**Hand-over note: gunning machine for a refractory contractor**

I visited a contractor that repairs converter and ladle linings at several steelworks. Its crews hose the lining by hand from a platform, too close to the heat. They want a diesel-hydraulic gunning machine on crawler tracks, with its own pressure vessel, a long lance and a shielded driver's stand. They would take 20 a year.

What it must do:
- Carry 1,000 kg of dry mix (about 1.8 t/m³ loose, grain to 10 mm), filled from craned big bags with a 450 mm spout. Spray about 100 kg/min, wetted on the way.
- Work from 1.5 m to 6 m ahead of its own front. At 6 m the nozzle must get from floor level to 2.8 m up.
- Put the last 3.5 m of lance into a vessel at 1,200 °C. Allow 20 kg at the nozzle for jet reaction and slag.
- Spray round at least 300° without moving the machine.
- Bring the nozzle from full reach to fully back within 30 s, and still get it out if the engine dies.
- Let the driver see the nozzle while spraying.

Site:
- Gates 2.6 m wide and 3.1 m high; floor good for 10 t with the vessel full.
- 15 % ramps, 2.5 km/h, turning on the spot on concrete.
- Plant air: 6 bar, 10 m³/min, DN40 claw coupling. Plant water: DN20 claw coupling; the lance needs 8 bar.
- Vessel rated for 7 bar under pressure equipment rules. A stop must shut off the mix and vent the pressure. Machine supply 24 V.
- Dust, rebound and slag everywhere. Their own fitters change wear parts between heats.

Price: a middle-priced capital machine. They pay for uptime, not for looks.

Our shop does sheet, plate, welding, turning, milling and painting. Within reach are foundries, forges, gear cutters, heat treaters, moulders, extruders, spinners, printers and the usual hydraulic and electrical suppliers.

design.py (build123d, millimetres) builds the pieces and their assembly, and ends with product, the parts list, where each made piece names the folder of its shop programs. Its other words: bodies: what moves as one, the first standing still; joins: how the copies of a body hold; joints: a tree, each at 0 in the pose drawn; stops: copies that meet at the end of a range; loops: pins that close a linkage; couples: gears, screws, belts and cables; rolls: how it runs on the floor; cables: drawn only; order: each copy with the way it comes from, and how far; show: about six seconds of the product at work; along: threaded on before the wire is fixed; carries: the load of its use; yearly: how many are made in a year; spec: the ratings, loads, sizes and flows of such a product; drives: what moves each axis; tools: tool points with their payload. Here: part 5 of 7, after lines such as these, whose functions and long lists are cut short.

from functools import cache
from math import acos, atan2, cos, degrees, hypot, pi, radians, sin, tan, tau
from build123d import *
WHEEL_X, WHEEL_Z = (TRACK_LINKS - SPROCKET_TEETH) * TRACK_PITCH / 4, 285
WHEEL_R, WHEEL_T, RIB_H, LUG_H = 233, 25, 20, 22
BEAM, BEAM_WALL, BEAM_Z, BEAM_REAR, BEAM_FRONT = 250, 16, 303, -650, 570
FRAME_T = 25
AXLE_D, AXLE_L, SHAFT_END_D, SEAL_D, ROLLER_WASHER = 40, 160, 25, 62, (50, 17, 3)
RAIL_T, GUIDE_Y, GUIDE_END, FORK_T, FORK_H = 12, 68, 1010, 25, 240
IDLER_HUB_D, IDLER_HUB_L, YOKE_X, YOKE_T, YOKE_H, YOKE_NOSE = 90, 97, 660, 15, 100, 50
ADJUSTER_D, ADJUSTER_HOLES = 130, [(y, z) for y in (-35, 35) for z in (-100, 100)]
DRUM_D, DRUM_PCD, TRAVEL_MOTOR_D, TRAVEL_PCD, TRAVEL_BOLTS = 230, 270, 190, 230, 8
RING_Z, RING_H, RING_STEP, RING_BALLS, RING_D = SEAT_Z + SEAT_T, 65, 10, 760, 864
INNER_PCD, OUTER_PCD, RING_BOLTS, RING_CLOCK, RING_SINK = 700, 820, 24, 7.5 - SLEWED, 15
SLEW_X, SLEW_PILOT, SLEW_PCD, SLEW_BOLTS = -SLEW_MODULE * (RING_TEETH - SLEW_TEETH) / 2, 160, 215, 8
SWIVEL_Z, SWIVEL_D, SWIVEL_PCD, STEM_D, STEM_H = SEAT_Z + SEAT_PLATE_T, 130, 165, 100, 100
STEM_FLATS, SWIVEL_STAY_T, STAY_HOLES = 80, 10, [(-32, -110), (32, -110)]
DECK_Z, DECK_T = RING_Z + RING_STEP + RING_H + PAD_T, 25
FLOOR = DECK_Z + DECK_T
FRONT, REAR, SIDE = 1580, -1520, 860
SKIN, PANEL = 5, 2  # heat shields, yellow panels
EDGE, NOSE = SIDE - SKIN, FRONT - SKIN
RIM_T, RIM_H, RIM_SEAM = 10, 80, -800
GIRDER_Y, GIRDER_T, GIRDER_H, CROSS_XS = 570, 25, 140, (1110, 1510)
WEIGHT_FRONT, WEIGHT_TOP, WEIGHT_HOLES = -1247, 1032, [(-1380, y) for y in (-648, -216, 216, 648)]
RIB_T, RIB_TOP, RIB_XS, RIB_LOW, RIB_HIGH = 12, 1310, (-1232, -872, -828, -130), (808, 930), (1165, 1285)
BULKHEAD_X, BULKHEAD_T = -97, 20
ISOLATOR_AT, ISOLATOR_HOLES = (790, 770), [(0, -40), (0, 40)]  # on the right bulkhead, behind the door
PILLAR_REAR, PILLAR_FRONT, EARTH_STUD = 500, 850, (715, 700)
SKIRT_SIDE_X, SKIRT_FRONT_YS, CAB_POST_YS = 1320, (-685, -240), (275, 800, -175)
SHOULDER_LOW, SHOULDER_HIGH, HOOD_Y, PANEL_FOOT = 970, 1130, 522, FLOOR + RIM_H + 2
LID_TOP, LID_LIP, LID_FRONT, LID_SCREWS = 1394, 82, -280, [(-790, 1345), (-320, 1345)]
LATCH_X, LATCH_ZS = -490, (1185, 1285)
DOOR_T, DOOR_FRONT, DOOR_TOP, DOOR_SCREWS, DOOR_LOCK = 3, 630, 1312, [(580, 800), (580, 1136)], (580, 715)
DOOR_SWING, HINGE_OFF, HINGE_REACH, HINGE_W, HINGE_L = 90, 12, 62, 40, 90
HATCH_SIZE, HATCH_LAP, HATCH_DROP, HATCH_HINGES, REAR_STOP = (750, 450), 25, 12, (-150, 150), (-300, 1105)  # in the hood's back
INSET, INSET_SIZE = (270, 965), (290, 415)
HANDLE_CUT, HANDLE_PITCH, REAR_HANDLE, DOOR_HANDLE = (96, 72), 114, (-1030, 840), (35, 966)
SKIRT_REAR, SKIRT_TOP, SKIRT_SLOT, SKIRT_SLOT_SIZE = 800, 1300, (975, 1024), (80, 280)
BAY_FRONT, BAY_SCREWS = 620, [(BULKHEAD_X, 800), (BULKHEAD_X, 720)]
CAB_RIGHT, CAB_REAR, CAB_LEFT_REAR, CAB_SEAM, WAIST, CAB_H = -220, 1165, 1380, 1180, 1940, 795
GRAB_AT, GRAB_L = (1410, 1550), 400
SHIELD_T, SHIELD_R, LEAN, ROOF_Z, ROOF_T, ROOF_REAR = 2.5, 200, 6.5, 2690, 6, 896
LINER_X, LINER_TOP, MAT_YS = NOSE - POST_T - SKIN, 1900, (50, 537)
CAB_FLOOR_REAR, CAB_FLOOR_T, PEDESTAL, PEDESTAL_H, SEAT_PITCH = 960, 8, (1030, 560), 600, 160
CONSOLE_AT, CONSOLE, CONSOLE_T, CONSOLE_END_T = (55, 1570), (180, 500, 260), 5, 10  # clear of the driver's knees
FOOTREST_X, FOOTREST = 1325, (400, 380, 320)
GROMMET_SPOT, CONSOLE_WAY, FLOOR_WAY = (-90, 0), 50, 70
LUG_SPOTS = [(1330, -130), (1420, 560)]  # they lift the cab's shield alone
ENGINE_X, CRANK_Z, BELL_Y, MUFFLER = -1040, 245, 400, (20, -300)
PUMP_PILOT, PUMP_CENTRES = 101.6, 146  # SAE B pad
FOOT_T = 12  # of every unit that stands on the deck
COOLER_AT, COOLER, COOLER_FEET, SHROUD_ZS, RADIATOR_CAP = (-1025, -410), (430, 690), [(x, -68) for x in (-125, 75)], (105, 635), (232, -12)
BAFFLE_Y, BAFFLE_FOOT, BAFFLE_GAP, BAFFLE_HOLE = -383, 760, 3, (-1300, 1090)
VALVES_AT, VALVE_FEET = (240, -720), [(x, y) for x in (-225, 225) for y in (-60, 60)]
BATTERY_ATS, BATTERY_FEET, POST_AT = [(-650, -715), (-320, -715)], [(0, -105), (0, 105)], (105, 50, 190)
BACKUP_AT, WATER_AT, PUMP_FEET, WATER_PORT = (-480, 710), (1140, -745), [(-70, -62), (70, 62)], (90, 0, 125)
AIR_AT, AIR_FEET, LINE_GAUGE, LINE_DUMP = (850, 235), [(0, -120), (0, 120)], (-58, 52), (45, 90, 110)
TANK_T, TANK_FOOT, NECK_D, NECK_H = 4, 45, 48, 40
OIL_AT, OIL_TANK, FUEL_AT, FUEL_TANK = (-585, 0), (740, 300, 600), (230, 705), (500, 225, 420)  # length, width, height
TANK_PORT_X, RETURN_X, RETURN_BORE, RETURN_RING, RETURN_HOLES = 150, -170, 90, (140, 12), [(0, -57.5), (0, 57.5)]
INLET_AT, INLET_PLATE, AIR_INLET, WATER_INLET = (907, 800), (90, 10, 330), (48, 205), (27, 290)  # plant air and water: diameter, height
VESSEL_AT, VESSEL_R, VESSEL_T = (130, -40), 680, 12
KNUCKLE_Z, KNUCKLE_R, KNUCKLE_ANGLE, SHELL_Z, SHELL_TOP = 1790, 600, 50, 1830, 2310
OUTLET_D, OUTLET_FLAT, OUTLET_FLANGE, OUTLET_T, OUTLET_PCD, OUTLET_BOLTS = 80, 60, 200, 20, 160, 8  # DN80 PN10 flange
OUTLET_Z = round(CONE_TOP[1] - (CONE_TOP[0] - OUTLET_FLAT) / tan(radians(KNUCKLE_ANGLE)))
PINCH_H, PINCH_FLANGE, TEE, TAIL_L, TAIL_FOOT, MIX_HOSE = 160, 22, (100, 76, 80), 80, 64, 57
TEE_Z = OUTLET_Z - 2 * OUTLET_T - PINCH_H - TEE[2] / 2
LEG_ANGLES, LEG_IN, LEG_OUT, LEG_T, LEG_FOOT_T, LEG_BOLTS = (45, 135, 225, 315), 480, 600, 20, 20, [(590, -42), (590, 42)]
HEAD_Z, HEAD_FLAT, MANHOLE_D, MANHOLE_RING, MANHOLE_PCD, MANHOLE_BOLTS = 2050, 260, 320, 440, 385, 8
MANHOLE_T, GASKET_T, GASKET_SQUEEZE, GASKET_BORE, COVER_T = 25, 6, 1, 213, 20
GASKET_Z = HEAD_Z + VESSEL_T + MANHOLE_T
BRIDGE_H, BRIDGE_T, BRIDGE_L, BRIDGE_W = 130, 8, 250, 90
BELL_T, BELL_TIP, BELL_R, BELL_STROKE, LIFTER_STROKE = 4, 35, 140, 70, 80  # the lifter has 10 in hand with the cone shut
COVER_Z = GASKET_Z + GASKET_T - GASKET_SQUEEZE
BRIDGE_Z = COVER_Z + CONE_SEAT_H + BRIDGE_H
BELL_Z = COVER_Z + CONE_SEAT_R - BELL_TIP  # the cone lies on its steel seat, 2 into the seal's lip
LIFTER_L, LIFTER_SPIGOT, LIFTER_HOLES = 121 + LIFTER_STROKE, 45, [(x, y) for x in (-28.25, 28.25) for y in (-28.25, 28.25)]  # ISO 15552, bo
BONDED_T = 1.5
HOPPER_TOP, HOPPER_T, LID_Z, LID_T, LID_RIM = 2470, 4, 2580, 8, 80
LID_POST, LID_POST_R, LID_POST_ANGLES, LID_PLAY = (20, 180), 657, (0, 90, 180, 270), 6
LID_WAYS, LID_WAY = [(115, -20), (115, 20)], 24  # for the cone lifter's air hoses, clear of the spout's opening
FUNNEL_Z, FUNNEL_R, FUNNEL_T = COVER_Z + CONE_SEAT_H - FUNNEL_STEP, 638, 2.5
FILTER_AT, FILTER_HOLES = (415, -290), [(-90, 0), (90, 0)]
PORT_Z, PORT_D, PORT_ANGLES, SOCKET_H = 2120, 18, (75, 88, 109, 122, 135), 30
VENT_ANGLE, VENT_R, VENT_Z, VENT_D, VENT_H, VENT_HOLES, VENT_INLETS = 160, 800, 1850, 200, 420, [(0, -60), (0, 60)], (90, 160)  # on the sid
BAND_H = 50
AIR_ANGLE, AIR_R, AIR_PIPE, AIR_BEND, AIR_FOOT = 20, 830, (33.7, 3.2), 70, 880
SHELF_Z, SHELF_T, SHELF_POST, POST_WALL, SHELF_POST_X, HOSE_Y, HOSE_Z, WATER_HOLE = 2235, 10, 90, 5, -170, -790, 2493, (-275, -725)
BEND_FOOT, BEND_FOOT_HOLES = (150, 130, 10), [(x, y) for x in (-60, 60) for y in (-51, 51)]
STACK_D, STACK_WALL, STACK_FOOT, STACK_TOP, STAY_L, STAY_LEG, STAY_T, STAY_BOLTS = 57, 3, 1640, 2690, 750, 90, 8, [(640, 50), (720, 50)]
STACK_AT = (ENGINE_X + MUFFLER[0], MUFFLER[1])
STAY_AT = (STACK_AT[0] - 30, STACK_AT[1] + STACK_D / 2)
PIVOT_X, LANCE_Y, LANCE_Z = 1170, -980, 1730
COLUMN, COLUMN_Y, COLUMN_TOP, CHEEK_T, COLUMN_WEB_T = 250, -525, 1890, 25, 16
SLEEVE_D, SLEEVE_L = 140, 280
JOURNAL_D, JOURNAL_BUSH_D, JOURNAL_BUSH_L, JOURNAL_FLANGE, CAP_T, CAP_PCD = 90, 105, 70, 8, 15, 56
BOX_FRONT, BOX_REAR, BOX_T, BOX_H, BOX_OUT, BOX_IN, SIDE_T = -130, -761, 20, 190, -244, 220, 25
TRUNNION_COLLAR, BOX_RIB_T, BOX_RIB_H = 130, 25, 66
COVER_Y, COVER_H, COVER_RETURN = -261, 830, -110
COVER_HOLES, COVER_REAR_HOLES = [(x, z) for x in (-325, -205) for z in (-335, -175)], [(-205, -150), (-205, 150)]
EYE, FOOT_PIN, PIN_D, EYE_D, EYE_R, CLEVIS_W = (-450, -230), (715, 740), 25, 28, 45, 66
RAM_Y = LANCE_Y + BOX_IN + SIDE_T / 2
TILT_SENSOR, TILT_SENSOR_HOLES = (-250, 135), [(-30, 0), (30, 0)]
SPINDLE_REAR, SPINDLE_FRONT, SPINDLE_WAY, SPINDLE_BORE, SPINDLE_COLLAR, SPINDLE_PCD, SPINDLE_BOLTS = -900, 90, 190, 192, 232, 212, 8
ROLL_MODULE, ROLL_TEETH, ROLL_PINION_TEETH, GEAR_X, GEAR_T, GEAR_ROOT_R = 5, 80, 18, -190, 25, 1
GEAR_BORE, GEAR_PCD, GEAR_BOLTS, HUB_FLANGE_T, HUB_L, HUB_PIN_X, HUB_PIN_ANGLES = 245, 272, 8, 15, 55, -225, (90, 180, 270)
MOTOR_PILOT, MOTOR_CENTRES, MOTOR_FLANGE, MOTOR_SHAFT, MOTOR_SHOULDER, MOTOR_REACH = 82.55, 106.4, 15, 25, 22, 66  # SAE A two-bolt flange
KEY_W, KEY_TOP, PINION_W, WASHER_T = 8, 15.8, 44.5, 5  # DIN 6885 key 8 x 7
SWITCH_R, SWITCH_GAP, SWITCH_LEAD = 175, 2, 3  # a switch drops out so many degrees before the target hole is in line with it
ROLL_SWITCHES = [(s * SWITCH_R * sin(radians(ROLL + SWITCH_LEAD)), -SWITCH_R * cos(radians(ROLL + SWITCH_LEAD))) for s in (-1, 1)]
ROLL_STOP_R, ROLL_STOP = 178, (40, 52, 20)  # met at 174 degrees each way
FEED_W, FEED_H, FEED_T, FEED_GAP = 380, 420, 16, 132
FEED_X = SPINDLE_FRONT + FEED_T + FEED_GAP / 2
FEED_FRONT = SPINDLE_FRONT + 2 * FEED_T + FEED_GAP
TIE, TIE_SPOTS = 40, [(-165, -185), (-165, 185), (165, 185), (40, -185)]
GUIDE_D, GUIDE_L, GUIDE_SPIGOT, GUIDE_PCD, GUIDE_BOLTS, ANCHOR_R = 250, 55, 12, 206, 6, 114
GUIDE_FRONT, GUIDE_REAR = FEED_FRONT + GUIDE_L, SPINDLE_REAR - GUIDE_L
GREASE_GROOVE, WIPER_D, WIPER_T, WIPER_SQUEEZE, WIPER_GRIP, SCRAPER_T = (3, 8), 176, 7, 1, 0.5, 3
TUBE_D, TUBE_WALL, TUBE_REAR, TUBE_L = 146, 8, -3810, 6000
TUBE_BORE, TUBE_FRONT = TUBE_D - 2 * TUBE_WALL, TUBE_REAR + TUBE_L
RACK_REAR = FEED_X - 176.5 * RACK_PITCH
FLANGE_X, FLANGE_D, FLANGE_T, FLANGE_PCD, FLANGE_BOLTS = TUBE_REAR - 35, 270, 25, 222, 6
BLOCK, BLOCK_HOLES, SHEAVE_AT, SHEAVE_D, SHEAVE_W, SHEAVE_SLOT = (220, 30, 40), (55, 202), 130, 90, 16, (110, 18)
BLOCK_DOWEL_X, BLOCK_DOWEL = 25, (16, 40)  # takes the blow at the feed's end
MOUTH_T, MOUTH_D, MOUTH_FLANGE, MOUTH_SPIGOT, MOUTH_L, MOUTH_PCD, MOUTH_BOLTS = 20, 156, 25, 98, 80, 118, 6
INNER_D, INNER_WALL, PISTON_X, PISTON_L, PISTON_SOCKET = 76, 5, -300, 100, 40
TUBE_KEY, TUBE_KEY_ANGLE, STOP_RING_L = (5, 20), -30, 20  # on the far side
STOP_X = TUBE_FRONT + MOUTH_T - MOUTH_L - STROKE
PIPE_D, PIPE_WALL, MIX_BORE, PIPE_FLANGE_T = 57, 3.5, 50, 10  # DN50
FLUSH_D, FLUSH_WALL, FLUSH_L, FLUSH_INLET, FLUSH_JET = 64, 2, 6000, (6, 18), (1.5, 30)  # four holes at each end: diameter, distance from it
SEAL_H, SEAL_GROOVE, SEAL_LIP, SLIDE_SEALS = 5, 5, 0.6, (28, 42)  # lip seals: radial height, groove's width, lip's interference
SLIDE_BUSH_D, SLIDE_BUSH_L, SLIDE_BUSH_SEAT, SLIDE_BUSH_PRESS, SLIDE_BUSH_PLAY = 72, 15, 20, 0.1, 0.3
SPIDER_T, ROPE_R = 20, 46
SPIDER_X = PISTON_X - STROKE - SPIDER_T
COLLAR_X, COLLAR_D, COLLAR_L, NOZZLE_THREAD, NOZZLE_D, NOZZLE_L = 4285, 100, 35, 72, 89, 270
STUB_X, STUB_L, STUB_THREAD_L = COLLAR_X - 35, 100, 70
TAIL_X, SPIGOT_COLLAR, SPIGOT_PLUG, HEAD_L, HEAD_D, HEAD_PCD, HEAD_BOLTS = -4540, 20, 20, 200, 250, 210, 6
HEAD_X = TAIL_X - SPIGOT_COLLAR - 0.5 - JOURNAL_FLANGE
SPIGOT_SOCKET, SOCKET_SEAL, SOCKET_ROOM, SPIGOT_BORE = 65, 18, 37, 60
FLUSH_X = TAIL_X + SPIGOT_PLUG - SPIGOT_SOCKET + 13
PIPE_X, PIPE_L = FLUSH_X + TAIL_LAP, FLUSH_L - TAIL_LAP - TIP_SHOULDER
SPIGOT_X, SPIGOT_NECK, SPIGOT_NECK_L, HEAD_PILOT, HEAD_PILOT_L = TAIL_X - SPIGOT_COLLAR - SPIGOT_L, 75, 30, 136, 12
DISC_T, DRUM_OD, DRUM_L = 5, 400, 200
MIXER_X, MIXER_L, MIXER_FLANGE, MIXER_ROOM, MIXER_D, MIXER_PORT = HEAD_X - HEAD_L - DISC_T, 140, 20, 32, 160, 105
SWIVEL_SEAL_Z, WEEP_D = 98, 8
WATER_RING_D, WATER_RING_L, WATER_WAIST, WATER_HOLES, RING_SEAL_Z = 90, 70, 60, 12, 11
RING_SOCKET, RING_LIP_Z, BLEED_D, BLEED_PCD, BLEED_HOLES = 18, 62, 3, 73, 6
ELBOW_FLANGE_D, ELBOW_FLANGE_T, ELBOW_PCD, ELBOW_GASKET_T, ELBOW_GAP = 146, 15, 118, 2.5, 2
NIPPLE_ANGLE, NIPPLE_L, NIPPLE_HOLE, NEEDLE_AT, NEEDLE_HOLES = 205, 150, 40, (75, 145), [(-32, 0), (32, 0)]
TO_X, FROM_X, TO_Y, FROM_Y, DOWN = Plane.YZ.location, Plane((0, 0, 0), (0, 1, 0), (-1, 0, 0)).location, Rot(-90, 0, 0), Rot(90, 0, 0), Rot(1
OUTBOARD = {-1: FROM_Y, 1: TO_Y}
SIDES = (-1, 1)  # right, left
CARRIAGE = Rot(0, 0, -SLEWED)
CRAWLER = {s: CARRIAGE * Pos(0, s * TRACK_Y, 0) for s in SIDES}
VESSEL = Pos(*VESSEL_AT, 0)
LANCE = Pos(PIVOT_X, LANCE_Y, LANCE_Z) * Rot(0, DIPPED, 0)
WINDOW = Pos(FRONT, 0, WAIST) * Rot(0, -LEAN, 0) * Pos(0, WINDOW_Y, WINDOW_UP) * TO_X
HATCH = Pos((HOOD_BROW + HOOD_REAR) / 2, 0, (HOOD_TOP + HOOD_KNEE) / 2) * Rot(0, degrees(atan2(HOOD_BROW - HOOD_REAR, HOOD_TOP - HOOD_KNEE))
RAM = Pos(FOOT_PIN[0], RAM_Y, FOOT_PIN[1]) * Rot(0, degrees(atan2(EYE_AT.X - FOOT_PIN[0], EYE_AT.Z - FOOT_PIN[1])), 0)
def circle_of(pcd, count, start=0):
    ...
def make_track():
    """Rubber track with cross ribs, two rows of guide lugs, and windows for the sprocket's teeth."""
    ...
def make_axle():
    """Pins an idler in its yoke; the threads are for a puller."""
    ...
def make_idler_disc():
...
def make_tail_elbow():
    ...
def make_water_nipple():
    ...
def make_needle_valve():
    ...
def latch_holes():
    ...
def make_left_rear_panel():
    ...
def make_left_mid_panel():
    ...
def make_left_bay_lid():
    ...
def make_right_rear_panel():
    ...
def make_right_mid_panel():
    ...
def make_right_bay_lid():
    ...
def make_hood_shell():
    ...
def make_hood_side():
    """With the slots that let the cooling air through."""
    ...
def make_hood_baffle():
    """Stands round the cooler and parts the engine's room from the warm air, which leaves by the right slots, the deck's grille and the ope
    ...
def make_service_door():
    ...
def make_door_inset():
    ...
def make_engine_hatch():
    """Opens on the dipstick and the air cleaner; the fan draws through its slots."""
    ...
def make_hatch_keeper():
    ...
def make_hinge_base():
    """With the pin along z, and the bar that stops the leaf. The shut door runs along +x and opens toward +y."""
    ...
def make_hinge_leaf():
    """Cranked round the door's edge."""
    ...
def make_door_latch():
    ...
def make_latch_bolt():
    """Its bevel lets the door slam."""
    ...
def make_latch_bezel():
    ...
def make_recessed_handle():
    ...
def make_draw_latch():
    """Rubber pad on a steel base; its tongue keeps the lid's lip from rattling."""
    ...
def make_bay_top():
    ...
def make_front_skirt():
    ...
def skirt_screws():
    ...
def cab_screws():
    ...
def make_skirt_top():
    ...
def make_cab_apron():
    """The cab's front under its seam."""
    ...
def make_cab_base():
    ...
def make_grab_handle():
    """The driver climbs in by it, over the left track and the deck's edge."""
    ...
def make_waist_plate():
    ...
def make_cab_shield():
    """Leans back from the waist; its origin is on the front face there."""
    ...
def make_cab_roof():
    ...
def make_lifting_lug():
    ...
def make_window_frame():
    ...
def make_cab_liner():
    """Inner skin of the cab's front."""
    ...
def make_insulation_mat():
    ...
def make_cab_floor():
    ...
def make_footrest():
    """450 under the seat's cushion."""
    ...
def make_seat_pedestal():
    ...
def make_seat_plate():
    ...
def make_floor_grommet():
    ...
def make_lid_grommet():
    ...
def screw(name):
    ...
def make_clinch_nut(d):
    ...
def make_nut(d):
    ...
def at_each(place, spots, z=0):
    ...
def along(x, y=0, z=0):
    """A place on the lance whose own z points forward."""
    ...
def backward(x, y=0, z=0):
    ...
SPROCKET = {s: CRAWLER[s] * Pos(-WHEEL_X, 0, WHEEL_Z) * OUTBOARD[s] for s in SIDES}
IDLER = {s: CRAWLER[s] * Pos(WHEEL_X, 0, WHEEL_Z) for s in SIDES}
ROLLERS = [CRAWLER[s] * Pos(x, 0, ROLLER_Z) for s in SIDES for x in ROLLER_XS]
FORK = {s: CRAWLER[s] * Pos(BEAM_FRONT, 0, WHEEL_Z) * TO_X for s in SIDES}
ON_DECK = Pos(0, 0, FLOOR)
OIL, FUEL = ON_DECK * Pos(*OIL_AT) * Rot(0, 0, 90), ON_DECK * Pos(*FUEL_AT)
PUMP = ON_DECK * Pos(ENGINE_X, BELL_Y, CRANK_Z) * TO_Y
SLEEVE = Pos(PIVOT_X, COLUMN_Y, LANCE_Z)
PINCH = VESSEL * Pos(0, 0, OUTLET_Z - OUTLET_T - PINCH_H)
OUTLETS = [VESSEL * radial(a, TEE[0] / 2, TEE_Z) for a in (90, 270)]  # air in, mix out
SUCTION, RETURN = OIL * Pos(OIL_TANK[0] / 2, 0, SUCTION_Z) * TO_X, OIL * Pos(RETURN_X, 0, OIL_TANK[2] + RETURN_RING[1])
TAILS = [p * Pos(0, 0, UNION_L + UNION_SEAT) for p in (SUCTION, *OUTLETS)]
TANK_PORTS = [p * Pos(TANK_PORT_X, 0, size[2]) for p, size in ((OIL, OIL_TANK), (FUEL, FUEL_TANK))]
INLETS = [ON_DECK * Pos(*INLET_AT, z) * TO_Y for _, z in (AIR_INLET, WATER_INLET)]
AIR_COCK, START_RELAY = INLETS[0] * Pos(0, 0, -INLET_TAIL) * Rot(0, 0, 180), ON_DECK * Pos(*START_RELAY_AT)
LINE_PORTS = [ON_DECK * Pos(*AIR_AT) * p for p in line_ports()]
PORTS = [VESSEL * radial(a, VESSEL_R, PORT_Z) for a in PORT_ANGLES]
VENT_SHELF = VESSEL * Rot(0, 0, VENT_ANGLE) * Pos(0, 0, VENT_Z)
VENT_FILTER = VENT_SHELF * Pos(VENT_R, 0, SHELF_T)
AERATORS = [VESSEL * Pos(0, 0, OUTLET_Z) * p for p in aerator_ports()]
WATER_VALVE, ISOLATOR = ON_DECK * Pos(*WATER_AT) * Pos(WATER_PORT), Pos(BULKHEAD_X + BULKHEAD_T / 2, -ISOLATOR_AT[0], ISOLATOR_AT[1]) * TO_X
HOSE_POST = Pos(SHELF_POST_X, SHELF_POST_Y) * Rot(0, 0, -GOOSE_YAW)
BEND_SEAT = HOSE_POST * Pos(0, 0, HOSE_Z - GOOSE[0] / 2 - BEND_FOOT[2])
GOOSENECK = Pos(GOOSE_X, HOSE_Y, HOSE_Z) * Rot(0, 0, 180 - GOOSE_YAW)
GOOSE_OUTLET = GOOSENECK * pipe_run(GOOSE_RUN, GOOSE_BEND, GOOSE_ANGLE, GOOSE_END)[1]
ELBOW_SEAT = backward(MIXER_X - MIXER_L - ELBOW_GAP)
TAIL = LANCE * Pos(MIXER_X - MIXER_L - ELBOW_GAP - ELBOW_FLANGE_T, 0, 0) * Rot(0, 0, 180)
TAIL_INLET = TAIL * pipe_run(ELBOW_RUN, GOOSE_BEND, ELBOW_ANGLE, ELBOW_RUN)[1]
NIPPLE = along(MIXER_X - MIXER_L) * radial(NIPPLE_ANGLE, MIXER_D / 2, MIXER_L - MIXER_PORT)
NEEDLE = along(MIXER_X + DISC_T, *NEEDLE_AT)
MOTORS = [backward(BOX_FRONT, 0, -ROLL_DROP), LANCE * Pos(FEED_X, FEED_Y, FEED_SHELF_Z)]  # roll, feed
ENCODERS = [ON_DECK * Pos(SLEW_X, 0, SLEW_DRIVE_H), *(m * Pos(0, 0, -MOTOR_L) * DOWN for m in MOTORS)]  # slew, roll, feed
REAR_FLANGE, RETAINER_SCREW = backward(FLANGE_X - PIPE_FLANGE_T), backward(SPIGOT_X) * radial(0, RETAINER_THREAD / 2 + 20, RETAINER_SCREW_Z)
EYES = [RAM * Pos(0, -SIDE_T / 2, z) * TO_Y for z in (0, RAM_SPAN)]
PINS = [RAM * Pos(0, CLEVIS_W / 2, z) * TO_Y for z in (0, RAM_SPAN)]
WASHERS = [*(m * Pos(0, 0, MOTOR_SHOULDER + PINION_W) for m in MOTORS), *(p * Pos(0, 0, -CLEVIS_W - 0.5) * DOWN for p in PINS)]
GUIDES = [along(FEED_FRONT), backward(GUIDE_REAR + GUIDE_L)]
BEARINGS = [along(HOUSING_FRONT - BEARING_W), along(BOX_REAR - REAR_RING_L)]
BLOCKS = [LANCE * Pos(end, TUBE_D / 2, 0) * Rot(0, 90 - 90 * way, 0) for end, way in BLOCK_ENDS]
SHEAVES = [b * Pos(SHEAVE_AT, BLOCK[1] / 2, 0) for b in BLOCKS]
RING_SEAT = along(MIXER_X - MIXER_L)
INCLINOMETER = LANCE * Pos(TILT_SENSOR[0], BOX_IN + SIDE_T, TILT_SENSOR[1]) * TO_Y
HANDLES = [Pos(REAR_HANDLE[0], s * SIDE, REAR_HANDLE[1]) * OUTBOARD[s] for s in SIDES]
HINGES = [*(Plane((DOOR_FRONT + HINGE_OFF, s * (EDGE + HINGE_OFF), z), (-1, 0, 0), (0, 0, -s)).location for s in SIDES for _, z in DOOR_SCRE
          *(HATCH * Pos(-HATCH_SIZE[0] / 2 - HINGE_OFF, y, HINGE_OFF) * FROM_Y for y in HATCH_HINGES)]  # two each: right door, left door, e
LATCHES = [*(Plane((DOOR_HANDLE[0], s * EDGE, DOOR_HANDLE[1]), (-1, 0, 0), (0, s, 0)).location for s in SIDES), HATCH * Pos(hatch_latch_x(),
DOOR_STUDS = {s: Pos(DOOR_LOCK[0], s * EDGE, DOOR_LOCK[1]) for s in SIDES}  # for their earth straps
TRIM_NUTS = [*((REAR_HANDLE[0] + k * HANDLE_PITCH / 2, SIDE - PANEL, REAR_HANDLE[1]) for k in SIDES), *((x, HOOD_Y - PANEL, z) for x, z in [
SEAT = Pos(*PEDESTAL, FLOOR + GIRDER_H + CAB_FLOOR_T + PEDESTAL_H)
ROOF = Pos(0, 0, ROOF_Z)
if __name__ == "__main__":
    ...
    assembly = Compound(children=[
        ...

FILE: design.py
        *[r * OUTBOARD[k] * Pos(0, 0, AXLE_L / 2 + RAIL_T + ROLLER_WASHER[2]) * screw("Roller bolt") for k in SIDES for r in ROLLERS],  # Roller bolt
        *[IDLER[s] * TO_Y * make_idler_disc() for s in SIDES],  # Idler disc
        *[IDLER[s] * TO_Y * make_idler_hub() for s in SIDES],  # Idler hub
        *[IDLER[s] * TO_Y * make_axle() for s in SIDES],  # Axle
        *[IDLER[s] * Pos(0, k * (GUIDE_Y - 0.5 - YOKE_T / 2), 0) * make_yoke_arm() for s in SIDES for k in SIDES],  # Yoke arm
        *[CRAWLER[s] * Pos(YOKE_X, 0, WHEEL_Z) * TO_X * make_yoke_plate() for s in SIDES],  # Yoke plate
        *[IDLER[s] * Pos(AXLE_D / 2 - 0.1 + 20, k * (GUIDE_Y - 0.5 - YOKE_T / 2), 0) * TO_X * screw("Idler set screw") for s in SIDES for k in SIDES],  # Idler set screw
        *[FORK[s] * Pos(0, 0, FRAME_T) * make_track_adjuster() for s in SIDES],  # Track adjuster
        *[p * screw("Adjuster bolt") for s in SIDES for p in at_each(FORK[s], ADJUSTER_HOLES, FRAME_T + 20)],  # Adjuster bolt
        *[SPROCKET[s] * make_final_drive_case() for s in SIDES],  # Final drive case
        *[SPROCKET[s] * make_final_drive_hub() for s in SIDES],  # Final drive hub
        *[p * DOWN * screw("Final drive bolt") for s in SIDES for p in at_each(SPROCKET[s], circle_of(TRAVEL_PCD, TRAVEL_BOLTS), -BEAM / 2 - FRAME_T)],  # Final drive bolt
        *[SPROCKET[s] * make_sprocket() for s in SIDES],  # Sprocket
        *[p * screw("Sprocket bolt") for s in SIDES for p in at_each(SPROCKET[s], circle_of(DRUM_PCD, TRAVEL_BOLTS), WHEEL_T / 2)],  # Sprocket bolt
        *[CRAWLER[s] * Pos(0, 0, WHEEL_Z) * make_track() for s in SIDES],  # Track
        # slew
        Pos(0, 0, RING_Z) * make_slewing_ring_inner(),  # Slewing ring inner-1
        Pos(0, 0, RING_Z) * make_slewing_ring_outer(),  # Slewing ring outer-1
        *[p * screw("Inner ring bolt") for p in at_each(CARRIAGE, circle_of(INNER_PCD, RING_BOLTS), RING_Z + RING_H - RING_SINK)],  # Inner ring bolt
        *[p * DOWN * screw("Outer ring bolt") for p in at_each(Pos(), circle_of(OUTER_PCD, RING_BOLTS, RING_CLOCK), RING_Z + RING_STEP)],  # Outer ring bolt
        CARRIAGE * Pos(0, 0, SWIVEL_Z) * make_centre_swivel_body(),  # Centre swivel body-1
        Pos(0, 0, SWIVEL_Z) * make_centre_swivel_stem(),  # Centre swivel stem-1
        *[p * screw("Swivel bolt") for p in at_each(CARRIAGE, circle_of(SWIVEL_PCD, 4), SWIVEL_Z + 15)],  # Swivel bolt
        ON_DECK * make_swivel_stay(),  # Swivel stay-1
        *[p * screw("Swivel stay bolt") for p in at_each(ON_DECK, STAY_HOLES, SWIVEL_STAY_T)],  # Swivel stay bolt
        ON_DECK * Pos(SLEW_X, 0) * make_slew_drive_case(),  # Slew drive case-1
        ON_DECK * Pos(SLEW_X, 0) * make_slew_drive_pinion(),  # Slew drive pinion-1
        *[p * screw("Slew drive bolt") for p in at_each(ON_DECK * Pos(SLEW_X, 0), circle_of(SLEW_PCD, SLEW_BOLTS), 18)],  # Slew drive bolt
        *[p * make_encoder() for p in ENCODERS],  # Encoder
        # deck
        Pos(0, 0, DECK_Z) * make_deck_plate(),  # Deck plate-1
        Pos(0, 0, DECK_Z) * make_ring_pad(),  # Ring pad-1
        ON_DECK * Pos(REAR, 0) * make_rear_rim(),  # Rear rim-1
        *[ON_DECK * Pos(RIM_SEAM + 2, s * (EDGE - RIM_T / 2)) * make_side_rim() for s in SIDES],  # Side rim
        ON_DECK * Pos(WEIGHT_FRONT + 5, -GIRDER_Y) * make_right_girder(),  # Right girder-1
        ON_DECK * Pos(WEIGHT_FRONT + 5, GIRDER_Y) * make_left_girder(),  # Left girder-1
        *[ON_DECK * Pos(x, COLUMN_Y + COLUMN / 2) * Rot(0, 0, 90) * make_cross_girder() for x in CROSS_XS],  # Cross girder
        *[Pos(x, 0) * Rot(0, 0, 90 - 90 * s) * make_side_rib() for s in SIDES for x in RIB_XS],  # Side rib
        *[Pos(BULKHEAD_X, 0) * Rot(0, 0, 90 - 90 * s) * make_door_bulkhead() for s in SIDES],  # Door bulkhead
        *[Pos(0, s * (EDGE - RIM_T / 2)) * make_side_pillar() for s in SIDES],  # Side pillar
        *[ON_DECK * p * make_skirt_post() for p in [Pos(SKIRT_SIDE_X, -EDGE) * Rot(0, 0, -90), *(Pos(NOSE, y) for y in SKIRT_FRONT_YS)]],  # Skirt post
        *[ON_DECK * Pos(NOSE, y) * make_cab_post() for y in CAB_POST_YS],  # Cab post
        ON_DECK * Pos(SKIRT_SLOT[0], -EDGE) * make_slot_channel(),  # Slot channel-1
        Pos(LINER_X, 0) * TO_X * make_cab_liner(),  # Cab liner-1
        *[Pos(LINER_X + SKIN, y, LINER_TOP - 550) * TO_X * make_insulation_mat() for y in MAT_YS],  # Insulation mat
        ON_DECK * Pos(0, 0, GIRDER_H) * make_cab_floor(),  # Cab floor-1
        ON_DECK * Pos(LINER_X + GROMMET_SPOT[0], CONSOLE_AT[0], GIRDER_H) * make_floor_grommet(),  # Floor grommet-1
        SEAT * Pos(0, 0, -PEDESTAL_H) * make_seat_pedestal(),  # Seat pedestal-1
        SEAT * make_seat_plate(),  # Seat plate-1
        ON_DECK * Pos(FOOTREST_X, PEDESTAL[1], GIRDER_H + CAB_FLOOR_T) * make_footrest(),  # Footrest-1
        *[ON_DECK * Pos(PIVOT_X, COLUMN_Y + s * (COLUMN - CHEEK_T) / 2) * make_column_cheek() for s in SIDES],  # Column cheek
        *[ON_DECK * Pos(PIVOT_X + s * (COLUMN - COLUMN_WEB_T) / 2, COLUMN_Y) * make_column_web() for s in SIDES],  # Column web
        Pos(PIVOT_X, COLUMN_Y, COLUMN_TOP) * make_column_cap(),  # Column cap-1
        SLEEVE * TO_Y * make_trunnion_sleeve(),  # Trunnion sleeve-1
        *[SLEEVE * OUTBOARD[s] * Pos(0, 0, SLEEVE_L / 2) * make_journal_bush() for s in SIDES],  # Journal bush
        Pos(FOOT_PIN[0], RAM_Y, FOOT_PIN[1]) * make_ram_lug(),  # Ram lug-1
        *[p * make_eye_bush() for p in EYES],  # Eye bush
        *[p * make_grease_nipple() for p in [SLEEVE * Pos(0, 0, SLEEVE_D / 2), *(g * guide_nipple() for g in GUIDES)]],  # Grease nipple
        ON_DECK * Pos(*INLET_AT) * make_inlet_plate(),  # Inlet plate-1
        INLETS[0] * make_air_inlet(),  # Air inlet-1
        INLETS[1] * make_water_inlet(),  # Water inlet-1
        AIR_COCK * make_air_cock(),  # Air cock-1
        ON_DECK * Pos(WEIGHT_FRONT, 0) * make_counterweight(),  # Counterweight-1
        *[p * DOWN * screw("Counterweight bolt") for p in at_each(Pos(), WEIGHT_HOLES, DECK_Z)],  # Counterweight bolt
        # power pack
        ON_DECK * Pos(ENGINE_X, 0) * make_engine(),  # Engine-1
        PUMP * make_main_pump(),  # Main pump-1
        *[PUMP * Pos(s * PUMP_CENTRES / 2, 0, 15) * screw("Pump bolt") for s in SIDES],  # Pump bolt
        ON_DECK * Pos(*COOLER_AT) * make_cooler(),  # Cooler-1
        ON_DECK * Pos(*VALVES_AT) * make_valve_bank(),  # Valve bank-1
        *[p * make_battery() for p in at_each(ON_DECK, BATTERY_ATS)],  # Battery
        ISOLATOR * make_battery_switch(),  # Battery switch-1
        *[p * screw("Isolator screw") for p in at_each(ISOLATOR, ISOLATOR_HOLES, 6)],  # Isolator screw
        START_RELAY * make_start_relay(),  # Start relay-1
        *[p * screw("Relay screw") for p in at_each(START_RELAY, ISOLATOR_HOLES, 6)],  # Relay screw
        ON_DECK * Pos(*BACKUP_AT) * make_backup_pump(),  # Backup pump-1
        ON_DECK * Pos(*WATER_AT) * make_water_pump(),  # Water pump-1
        WATER_VALVE * make_water_valve(),  # Water valve-1
        ON_DECK * Pos(*AIR_AT) * make_air_manifold(),  # Air manifold-1
        *[p * screw("Unit bolt") for p in at_each(ON_DECK, sum(unit_bolts().values(), []), FOOT_T)],  # Unit bolt
        OIL * make_oil_tank_hood(),  # Oil tank hood-1
        *[OIL * Pos(0, s * (OIL_TANK[1] / 2 - 1.5 * TANK_T)) * make_oil_tank_side() for s in SIDES],  # Oil tank side
        OIL * Pos(0, 0, 14) * make_oil_tank_floor(),  # Oil tank floor-1
        FUEL * make_fuel_tank_hood(),  # Fuel tank hood-1
        *[FUEL * Pos(0, s * (FUEL_TANK[1] / 2 - 1.5 * TANK_T)) * make_fuel_tank_side() for s in SIDES],  # Fuel tank side
        FUEL * Pos(0, 0, 14) * make_fuel_tank_floor(),  # Fuel tank floor-1
        *[p * Pos(0, 0, size[2]) * make_filler_neck() for p, size in ((OIL, OIL_TANK), (FUEL, FUEL_TANK))],  # Filler neck
        *[p * Pos(0, 0, size[2] + NECK_H) * make_filler_cap() for p, size in ((OIL, OIL_TANK), (FUEL, FUEL_TANK))],  # Filler cap
        *[p * make_weld_socket() for p in TANK_PORTS + PORTS + AERATORS],  # Weld socket
        *[p * Pos(0, 0, SOCKET_H) * make_dip_pipe() for p in TANK_PORTS],  # Dip pipe
        RETURN * Pos(0, 0, -RETURN_RING[1]) * make_return_ring(),  # Return ring-1
        RETURN * make_return_filter(),  # Return filter-1
        *[p * screw("Tank bolt") for p in at_each(ON_DECK, tank_bolts(), TANK_T)],  # Tank bolt
        # vessel
        VESSEL * Pos(0, 0, OUTLET_Z) * make_vessel_bottom(),  # Vessel bottom-1
        VESSEL * Pos(0, 0, SHELL_Z) * make_vessel_shell(),  # Vessel shell-1
        VESSEL * Pos(0, 0, HEAD_Z) * make_vessel_head(),  # Vessel head-1
        *[VESSEL * Rot(0, 0, a) * Pos(0, 0, FLOOR + LEG_FOOT_T) * make_vessel_leg() for a in LEG_ANGLES],  # Vessel leg
        *[VESSEL * Rot(0, 0, a) * ON_DECK * make_vessel_foot() for a in LEG_ANGLES],  # Vessel foot
        *[p * screw("Vessel foot bolt") for p in at_each(ON_DECK, vessel_bolts(), LEG_FOOT_T)],  # Vessel foot bolt
        PINCH * Pos(0, 0, PINCH_H) * make_outlet_flange(),  # Outlet flange-1
        PINCH * Pos(0, 0, -OUTLET_T) * make_tee_flange(),  # Tee flange-1
        PINCH * make_pinch_valve(),  # Pinch valve-1
        *[p * DOWN * screw("Outlet bolt") for p in at_each(PINCH, outlet_holes(), PINCH_H - PINCH_FLANGE)],  # Outlet bolt
        *[p * screw("Outlet bolt") for p in at_each(PINCH, outlet_holes(), PINCH_FLANGE)],  # Outlet bolt
        VESSEL * Pos(0, 0, TEE_Z) * Rot(0, 0, 90) * make_outlet_tee(),  # Outlet tee-1
        *[p * make_union_nipple() for p in (SUCTION, *OUTLETS)],  # Union nipple
        TAILS[2] * make_hose_tail(),  # Hose tail-1
        TAILS[2] * make_ferrule(),  # Ferrule-1
        *[p * make_small_hose_tail() for p in TAILS[:2]],  # Small hose tail
        *[p * make_small_ferrule() for p in TAILS[:2]],  # Small ferrule
        VESSEL * Pos(0, 0, HEAD_Z + VESSEL_T) * make_manhole_ring(),  # Manhole ring-1
        VESSEL * Pos(0, 0, GASKET_Z - GASKET_SQUEEZE / 2) * make_cone_seal(),  # Cone seal-1
        VESSEL * Pos(0, 0, COVER_Z) * make_manhole_cover(),  # Manhole cover-1
        VESSEL * Pos(0, 0, COVER_Z) * make_cone_seat(),  # Cone seat-1
        VESSEL * Pos(0, 0, FUNNEL_Z) * make_filling_funnel(),  # Filling funnel-1
        *[p * screw("Manhole bolt") for p in at_each(VESSEL, circle_of(MANHOLE_PCD, MANHOLE_BOLTS), COVER_Z + COVER_T)],  # Manhole bolt
        VESSEL * Pos(0, 0, BRIDGE_Z) * make_cone_bridge(),  # Cone bridge-1
        VESSEL * Pos(0, 0, BRIDGE_Z) * make_cone_lifter_barrel(),  # Cone lifter barrel-1
        VESSEL * Pos(0, 0, BRIDGE_Z) * make_cone_lifter_rod(),  # Cone lifter rod-1
        *[p * DOWN * screw("Lifter screw") for p in at_each(VESSEL, LIFTER_HOLES, BRIDGE_Z - BRIDGE_T)],  # Lifter screw
        VESSEL * Pos(0, 0, BELL_Z) * DOWN * make_filling_cone(),  # Filling cone-1
        VESSEL * Pos(0, 0, BELL_Z - BELL_T) * DOWN * make_bonded_seal(),  # Bonded seal-1
        VESSEL * Pos(0, 0, BELL_Z - BELL_T - BONDED_T) * DOWN * screw("Cone bolt"),  # Cone bolt-1
        VESSEL * Pos(0, 0, SHELL_TOP) * make_hopper_ring(),  # Hopper ring-1
        VESSEL * Pos(0, 0, SHELL_TOP - BAND_H / 2) * make_vessel_band(),  # Vessel band-1
        *[VESSEL * Rot(0, 0, a) * Pos(LID_POST_R, 0, LID_Z - LID_T) * make_lid_post() for a in LID_POST_ANGLES],  # Lid post
        VESSEL * Pos(0, 0, LID_Z - LID_T) * make_hopper_lid(),  # Hopper lid-1
        *[p * make_lid_grommet() for p in at_each(VESSEL, LID_WAYS, LID_Z - LID_T)],  # Lid grommet
        VESSEL * Pos(0, 0, LID_Z - LID_RIM) * make_lid_rim(),  # Lid rim-1
        *[p * screw("Hopper lid bolt") for p in at_each(VESSEL, circle_of(2 * LID_POST_R, len(LID_POST_ANGLES)), LID_Z)],  # Hopper lid bolt
        VESSEL * Pos(*FILTER_AT, LID_Z) * make_dust_filter(),  # Dust filter-1
        *[p * DOWN * screw("Filter screw") for p in at_each(VESSEL * Pos(*FILTER_AT), FILTER_HOLES, LID_Z - LID_T)],  # Filter screw
        *[p * screw("Filter screw") for p in at_each(RETURN, RETURN_HOLES, 10)],  # Filter screw
        VESSEL * Rot(0, 0, AIR_ANGLE) * Pos(VESSEL_R, 0, PORT_Z) * make_air_pipe(),  # Air pipe-1
        *[p * make_pressure_gauge() for p in (PORTS[0] * Pos(0, 0, SOCKET_H), LINE_PORTS[0])],  # Pressure gauge
        PORTS[1] * Pos(0, 0, SOCKET_H) * make_pressure_sensor(),  # Pressure sensor-1
        PORTS[2] * Pos(0, 0, SOCKET_H) * make_relief_valve(),  # Relief valve-1
        PORTS[3] * Pos(0, 0, SOCKET_H) * make_vent_valve(),  # Vent valve-1
        *[p * make_dump_valve() for p in (PORTS[4] * Pos(0, 0, SOCKET_H), LINE_PORTS[1])],  # Dump valve
        VENT_SHELF * make_vent_shelf(),  # Vent shelf-1
        VENT_FILTER * make_vent_filter(),  # Vent filter-1
        *[p * DOWN * screw("Filter screw") for p in at_each(VENT_FILTER, VENT_HOLES, -SHELF_T)],  # Filter screw
        *[p * Pos(0, 0, SOCKET_H) * make_aerator() for p in AERATORS],  # Aerator
        Pos(0, 0, SHELF_Z) * make_hose_shelf(),  # Hose shelf-1
        HOSE_POST * Pos(0, 0, SHELF_Z + SHELF_T) * make_hose_post(),  # Hose post-1
        *[BEND_SEAT * Pos(0, 0, z) * make_bend_foot() for z in (-BEND_FOOT[2], 0)],  # Bend foot
        *[p * screw("Bend foot bolt") for p in at_each(BEND_SEAT, BEND_FOOT_HOLES, BEND_FOOT[2])],  # Bend foot bolt
        *[p * DOWN * make_nut(10) for p in at_each(BEND_SEAT, BEND_FOOT_HOLES, -BEND_FOOT[2])],  # Bend foot nut
        GOOSENECK * make_gooseneck(),  # Gooseneck-1
        GOOSENECK * FROM_X * make_booster_coupling(),  # Booster coupling-1
        TAIL_INLET * make_hose_coupling(),  # Hose coupling-1
        GOOSE_OUTLET * make_hose_coupling(),  # Brass coupling-1
        Pos(*STACK_AT, STACK_FOOT) * make_exhaust_stack(),  # Exhaust stack-1
        Pos(*STAY_AT, LID_Z) * make_stack_stay(),  # Stack stay-1
        *[p * screw("Stack stay bolt") for p in at_each(Pos(*STAY_AT), STAY_BOLTS, LID_Z + STAY_T)],  # Stack stay bolt

        # tilt
        along(BOX_FRONT - BOX_T) * make_box_front(),  # Box front-1
        along(BOX_REAR) * make_box_rear(),  # Box rear-1
        LANCE * Pos(0, BOX_IN + SIDE_T / 2) * make_box_side(),  # Box side-1
        *[LANCE * Pos(0, BOX_IN + SIDE_T, s * (TRUNNION_COLLAR + BOX_RIB_T) / 2) * make_box_rib() for s in SIDES],  # Box rib
        *[LANCE * Pos(BOX_REAR + BOX_T, BOX_OUT + 10, z) * make_box_tie() for z in (-125, 155)],  # Box tie
        LANCE * Pos(0, (BOX_OUT + COVER_Y + SKIN) / 2) * make_cover_bracket(),  # Cover bracket-1
        LANCE * Pos(GEAR_X - 3, BOX_IN) * make_roll_stop(),  # Roll stop-1
        LANCE * make_gear_guard(),  # Gear guard-1
        *[LANCE * p * screw("Gear guard screw") for p in gear_guard_screws()],  # Gear guard screw
        along(BOX_FRONT) * make_front_housing(),  # Front housing-1
        backward(BOX_REAR) * make_rear_housing(),  # Rear housing-1
        LANCE * TO_Y * make_trunnion(),  # Trunnion-1
        LANCE * TO_Y * Pos(0, 0, trunnion_stations()[3]) * make_trunnion_cap(),  # Trunnion cap-1
        *[p * screw("Trunnion bolt") for p in at_each(LANCE * TO_Y, circle_of(CAP_PCD, 3), trunnion_stations()[3] + CAP_T)],  # Trunnion bolt
        RAM * make_tilt_cylinder_barrel(),  # Tilt cylinder barrel-1
        RAM * make_tilt_cylinder_rod(),  # Tilt cylinder rod-1
        *[p * make_cylinder_pin() for p in PINS],  # Cylinder pin
        *[p * make_end_washer() for p in WASHERS],  # End washer
        *[p * Pos(0, 0, WASHER_T) * screw("End screw") for p in WASHERS],  # End screw
        LANCE * make_drive_cover(),  # Drive cover-1
        *[LANCE * Pos(x, COVER_Y, z) * FROM_Y * screw("Cover screw") for x, z in COVER_HOLES],  # Cover screw
        *[backward(BOX_REAR - SKIN, y, z) * screw("Cover rear screw") for y, z in COVER_REAR_HOLES],  # Cover rear screw
        INCLINOMETER * make_inclinometer(),  # Inclinometer-1
        *[p * screw("Sensor screw") for p in at_each(INCLINOMETER, TILT_SENSOR_HOLES, 6)],  # Sensor screw
        # roll and feed
        *[p * make_roll_bearing_outer() for p in BEARINGS],  # Roll bearing outer
        *[p * make_roll_bearing_inner() for p in BEARINGS],  # Roll bearing inner
        along(SPINDLE_REAR) * make_roll_spindle(),  # Roll spindle-1
        along(GUIDE_REAR + GUIDE_L) * make_spindle_sleeve(),  # Spindle sleeve-1
        along(GEAR_X) * make_roll_gear(),  # Roll gear-1
        along(GEAR_X) * make_gear_hub(),  # Gear hub-1
        backward(GEAR_X, -ROLL_STOP_R) * screw("Roll stop screw"),  # Roll stop screw-1
        *[along(GEAR_X + GEAR_T + SWITCH_GAP, y, z) * make_proximity_switch() for y, z in ROLL_SWITCHES],  # Proximity switch
        *[along(BOX_FRONT, y, z) * make_switch_nut() for y, z in ROLL_SWITCHES],  # Switch nut
        *[p * DOWN * screw("Gear screw") for p in at_each(along(GEAR_X), circle_of(GEAR_PCD, GEAR_BOLTS), -HUB_FLANGE_T)],  # Gear screw
        *[along(HUB_PIN_X) * radial(a, 125, 0) * screw("Hub pin") for a in HUB_PIN_ANGLES],  # Hub pin
        *[m * make_orbital_motor_case() for m in MOTORS],  # Orbital motor case
        *[m * make_orbital_motor_shaft() for m in MOTORS],  # Orbital motor shaft
        *[m * Pos(s * MOTOR_CENTRES / 2, 0, -MOTOR_FLANGE) * DOWN * screw("Motor screw") for m in MOTORS for s in SIDES],  # Motor screw
        MOTORS[0] * Pos(0, 0, MOTOR_SHOULDER) * make_roll_pinion(),  # Roll pinion-1
        MOTORS[1] * Pos(0, 0, MOTOR_SHOULDER) * make_feed_pinion(),  # Feed pinion-1
        along(SPINDLE_FRONT) * make_feed_box_rear(),  # Feed box rear-1
        *[p * screw("Spindle screw") for p in at_each(along(SPINDLE_FRONT), circle_of(SPINDLE_PCD, SPINDLE_BOLTS), FEED_T)],  # Spindle screw
        *[p * make_feed_box_tie() for p in at_each(along(SPINDLE_FRONT), TIE_SPOTS, FEED_T)],  # Feed box tie
        MOTORS[1] * make_feed_shelf(),  # Feed shelf-1
        *[p * make_feed_box_dowel() for p in at_each(along(FEED_FRONT - FEED_T), feed_dowels(), -12)],  # Feed box dowel
        along(FEED_FRONT - FEED_T) * make_feed_box_front(),  # Feed box front-1
        *[p * screw("Feed box bolt") for p in at_each(along(FEED_FRONT), TIE_SPOTS)],  # Feed box bolt
        LANCE * Pos(FEED_X, 0) * make_feed_cover(),  # Feed cover-1
        *[LANCE * Pos(FEED_X, y - TIE / 2 - SKIN, z) * FROM_Y * screw("Feed cover bolt") for y, z in TIE_SPOTS[:2]],  # Feed cover bolt
        GUIDES[0] * make_lance_guide(),  # Lance guide-1
        GUIDES[1] * make_rear_guide(),  # Rear guide-1
        *[g * Pos(0, 0, GUIDE_L - (WIPER_T - WIPER_SQUEEZE) / 2) * make_guide_wiper() for g in GUIDES],  # Guide wiper
        *[g * Pos(0, 0, GUIDE_L) * make_guide_scraper() for g in GUIDES],  # Guide scraper
        *[p * screw("Guide screw") for g in GUIDES for p in at_each(g, circle_of(GUIDE_PCD, GUIDE_BOLTS, 30), GUIDE_L + SCRAPER_T)],  # Guide screw
        *[g * Pos(ANCHOR_R, 0, GUIDE_L) * make_rope_tensioner() for g in GUIDES],  # Rope tensioner
        *[p * make_rope_terminal() for p in (along(PISTON_X + PISTON_L, ROPE_R), backward(PISTON_X, ROPE_R))],  # Rope terminal
        # lance
        LANCE * make_outer_tube(),  # Outer tube-1
        LANCE * Pos(RACK_REAR, TUBE_D / 2) * make_rack(),  # Rack-1
        *[p * make_lance_flange() for p in (along(FLANGE_X), REAR_FLANGE)],  # Lance flange
        *[p * screw("Flange bolt") for p in at_each(along(FLANGE_X), circle_of(FLANGE_PCD, FLANGE_BOLTS, 30), FLANGE_T)],  # Flange bolt
        *[p * make_nut(16) for p in at_each(REAR_FLANGE, circle_of(FLANGE_PCD, FLANGE_BOLTS, 30), FLANGE_T)],  # Flange nut
        *[b * make_sheave_block() for b in BLOCKS],  # Sheave block
        *[b * Pos(x, BLOCK[1], 0) * TO_Y * screw("Block screw") for b in BLOCKS for x in BLOCK_HOLES],  # Block screw
        *[b * Pos(BLOCK_DOWEL_X, 0.5 - TUBE_WALL, 0) * TO_Y * make_block_dowel() for b in BLOCKS],  # Block dowel
        *[p * make_rope_sheave() for p in SHEAVES],  # Rope sheave
        *[p * Pos(0, 0, -BLOCK[2] / 2) * make_sheave_pin() for p in SHEAVES],  # Sheave pin
        *[b * pin_set_screw() * screw("Pin set screw") for b in BLOCKS],  # Pin set screw
        along(TUBE_FRONT) * make_mouth_ring(),  # Mouth ring-1
        along(TUBE_FRONT + MOUTH_T) * Rot(0, 0, TUBE_KEY_ANGLE) * make_mouth_collar(),  # Mouth collar-1
        *[p * screw("Mouth screw") for p in at_each(along(TUBE_FRONT + MOUTH_T), circle_of(MOUTH_PCD, MOUTH_BOLTS), MOUTH_FLANGE)],  # Mouth screw
        along(PISTON_X + PISTON_L - PISTON_SOCKET) * make_inner_tube(),  # Inner tube-1
        along(PISTON_X) * make_inner_slide(),  # Inner slide-1
        along(PISTON_X + SLIDE_BUSH_SEAT - SLIDE_BUSH_L) * make_slide_bush(),  # Slide bush-1
        along(STOP_X) * Rot(0, 0, TUBE_KEY_ANGLE) * Pos(INNER_D / 2, 0) * make_tube_key(),  # Tube key-1
        along(STOP_X - STOP_RING_L) * make_stop_ring(),  # Stop ring-1
        along(STUB_X) * make_nozzle_stub(),  # Nozzle stub-1
        along(COLLAR_X) * make_nozzle_collar(),  # Nozzle collar-1
        along(COLLAR_X + COLLAR_L) * make_nozzle(),  # Nozzle-1
        along(TAIL_X) * make_tail_tube(),  # Tail tube-1
        along(PIPE_X) * make_feed_pipe(),  # Feed pipe-1
        along(PIPE_X + PIPE_L) * make_pipe_tip(),  # Pipe tip-1
        backward(PIPE_X) * make_pipe_tail(),  # Pipe tail-1
        along(FLUSH_X) * make_flush_pipe(),  # Flush pipe-1
        *[p * make_lip_seal(FLUSH_D) for p in [*(along(PISTON_X + z) for z in SLIDE_SEALS), backward(TAIL_X + SPIGOT_PLUG - SOCKET_SEAL)]],  # Slide seal
        along(FLANGE_X - PIPE_FLANGE_T) * make_pipe_flange(),  # Pipe flange-1
        along(SPIDER_X) * make_pipe_spider(),  # Pipe spider-1
        along(SPIGOT_X) * make_swivel_spigot(),  # Swivel spigot-1
        along(HEAD_X - HEAD_L / 2) * make_swivel_head(),  # Swivel head-1
        *[p * make_journal_bush() for p in (along(HEAD_X), backward(HEAD_X - HEAD_L))],  # Journal bush
        backward(SPIGOT_X) * make_swivel_retainer(),  # Swivel retainer-1
        RETAINER_SCREW * screw("Retainer screw"),  # Retainer screw-1
        along(MIXER_X) * make_tail_disc(),  # Tail disc-1
        along(MIXER_X + DISC_T - DRUM_L) * make_tail_drum(),  # Tail drum-1
        along(MIXER_X - MIXER_L) * make_mixing_body(),  # Mixing body-1
        *[p * screw("Head bolt") for p in at_each(backward(MIXER_X), circle_of(HEAD_PCD, HEAD_BOLTS), MIXER_FLANGE)],  # Head bolt
        RING_SEAT * make_water_ring(),  # Water ring-1
        RING_SEAT * Pos(0, 0, RING_SEAL_Z) * make_o_ring(WATER_RING_D - 5),  # Water ring seal-1
        RING_SEAT * Pos(0, 0, RING_LIP_Z) * DOWN * make_lip_seal(PIPE_D),  # Mix wiper-1
        RING_SEAT * Pos(0, 0, SWIVEL_SEAL_Z) * DOWN * make_lip_seal(SPIGOT_NECK),  # Swivel seal-1
        ELBOW_SEAT * Pos(0, 0, -(ELBOW_GAP + ELBOW_GASKET_T) / 2) * make_elbow_gasket(),  # Elbow gasket-1
        ELBOW_SEAT * make_elbow_flange(),  # Elbow flange-1
        *[p * screw("Elbow bolt") for p in at_each(ELBOW_SEAT, elbow_holes(), ELBOW_FLANGE_T)],  # Elbow bolt
        TAIL * make_tail_elbow(),  # Tail elbow-1
        NIPPLE * make_water_nipple(),  # Water nipple-1
        NEEDLE * make_needle_valve(),  # Needle valve-1
        *[p * screw("Needle valve screw") for p in at_each(NEEDLE, NEEDLE_HOLES, 7)],  # Needle valve screw
        # bodywork
        Pos() * make_right_rear_panel(),  # Right rear panel-1
        Pos() * make_left_rear_panel(),  # Left rear panel-1
        Pos() * make_right_mid_panel(),  # Right mid panel-1
        Pos() * make_left_mid_panel(),  # Left mid panel-1
        Pos() * make_right_bay_lid(),  # Right bay lid-1
        Pos() * make_left_bay_lid(),  # Left bay lid-1
        Pos() * make_hood_shell(),  # Hood shell-1
        *[Pos(0, s * (HOOD_Y - PANEL / 2)) * make_hood_side() for s in SIDES],  # Hood side
        Pos(0, BAFFLE_Y) * make_hood_baffle(),  # Hood baffle-1
        *[Pos(0, s * (EDGE + DOOR_T / 2)) * make_service_door() for s in SIDES],  # Service door
        *[Pos(INSET[0], s * (EDGE - PANEL / 2), INSET[1]) * make_door_inset() for s in SIDES],  # Door inset
        *[Pos(0, 0, SKIRT_TOP - SKIN / 2) * Rot(90 - 90 * s, 0, 0) * make_bay_top() for s in SIDES],  # Bay top
        *[Pos(x, s * y, z) * OUTBOARD[s] * screw("Panel screw") for s in SIDES for x, y, z in [*((x, SIDE, z) for x in RIB_XS[:2] for z in RIB_LOW), *((x, HOOD_Y, z) for x in RIB_XS[:2] for z in RIB_HIGH), *((x, y, z) for x in RIB_XS[2:] for y, z in ((SIDE, RIB_LOW[0]), (HOOD_Y, RIB_HIGH[1])))]],  # Panel screw
        *[Pos(x, s * y, SKIRT_TOP) * screw("Panel screw") for s in SIDES for x, y in BAY_SCREWS],  # Panel screw
        HATCH * make_engine_hatch(),  # Engine hatch-1
        HATCH * Pos(HATCH_SIZE[0] / 2 - HATCH_LAP, 0, -PANEL) * make_hatch_keeper(),  # Hatch keeper-1
        *[h * make_hinge_base() for h in HINGES],  # Hinge base
        *[h * make_hinge_leaf() for h in HINGES],  # Hinge leaf
        *[h * Pos(HINGE_REACH, DOOR_T - HINGE_OFF, 0) * TO_Y * screw("Door screw") for h in HINGES],  # Door screw
        *[Pos(EARTH_STUD[0], s * EDGE, EARTH_STUD[1]) * OUTBOARD[s] * screw("Door screw") for s in SIDES],  # Door screw
        *[p * make_door_latch() for p in LATCHES],  # Door latch
        *[p * make_latch_bolt() for p in LATCHES],  # Latch bolt
        *[p * Pos(0, 0, DOOR_T) * make_latch_bezel() for p in LATCHES],  # Latch bezel
        *[q * screw("Latch screw") for p in LATCHES for q in at_each(p, latch_holes(), DOOR_T + 3)],  # Latch screw
        *[DOOR_STUDS[s] * OUTBOARD[s] * Pos(0, 0, DOOR_T) * screw("Door lock screw") for s in SIDES],  # Door lock screw
        *[DOOR_STUDS[s] * OUTBOARD[-s] * make_nut(10) for s in SIDES],  # Earth nut
        *[h * make_recessed_handle() for h in HANDLES],  # Recessed handle
        *[Pos(x, s * y, z) * OUTBOARD[-s] * make_clinch_nut(4) for s in SIDES for x, y, z in TRIM_NUTS],  # Trim nut
        *[h * Pos(k * HANDLE_PITCH / 2, 0, 3) * screw("Trim screw") for h in HANDLES for k in SIDES],  # Trim screw
        *[Pos(LATCH_X, s * HOOD_Y, sum(LATCH_ZS) / 2) * Rot(0, 0, 90 + 90 * s) * FROM_Y * make_draw_latch() for s in SIDES],  # Draw latch
        *[Pos(x, s * y, z) * OUTBOARD[s] * screw("Trim screw") for s in SIDES for x, y, z in [*((LATCH_X, HOOD_Y + 3, z) for z in LATCH_ZS), *((x, HOOD_Y + PANEL, z) for x, z in LID_SCREWS)]],  # Trim screw
        Pos() * make_front_skirt(),  # Front skirt-1
        Pos(0, 0, SKIRT_TOP - SKIN) * make_skirt_top(),  # Skirt top-1
        *[p * screw("Shield screw") for p in skirt_screws() + cab_screws()],  # Shield screw
        Pos() * make_cab_apron(),  # Cab apron-1
        Pos() * make_cab_base(),  # Cab base-1
        Pos(GRAB_AT[0], SIDE, GRAB_AT[1]) * TO_Y * make_grab_handle(),  # Grab handle-1
        *[Pos(GRAB_AT[0], EDGE, GRAB_AT[1] + s * GRAB_L / 2) * FROM_Y * screw("Handle screw") for s in SIDES],  # Handle screw
        Pos(0, 0, WAIST - SKIN) * make_waist_plate(),  # Waist plate-1
        Pos(FRONT, 0, WAIST) * make_cab_shield(),  # Cab shield-1
        ROOF * Pos(0, 0, -ROOF_T) * make_cab_roof(),  # Cab roof-1
        *[p * make_lifting_lug() for p in at_each(ROOF, LUG_SPOTS)],  # Lifting lug
        WINDOW * make_window_frame(),  # Window frame-1
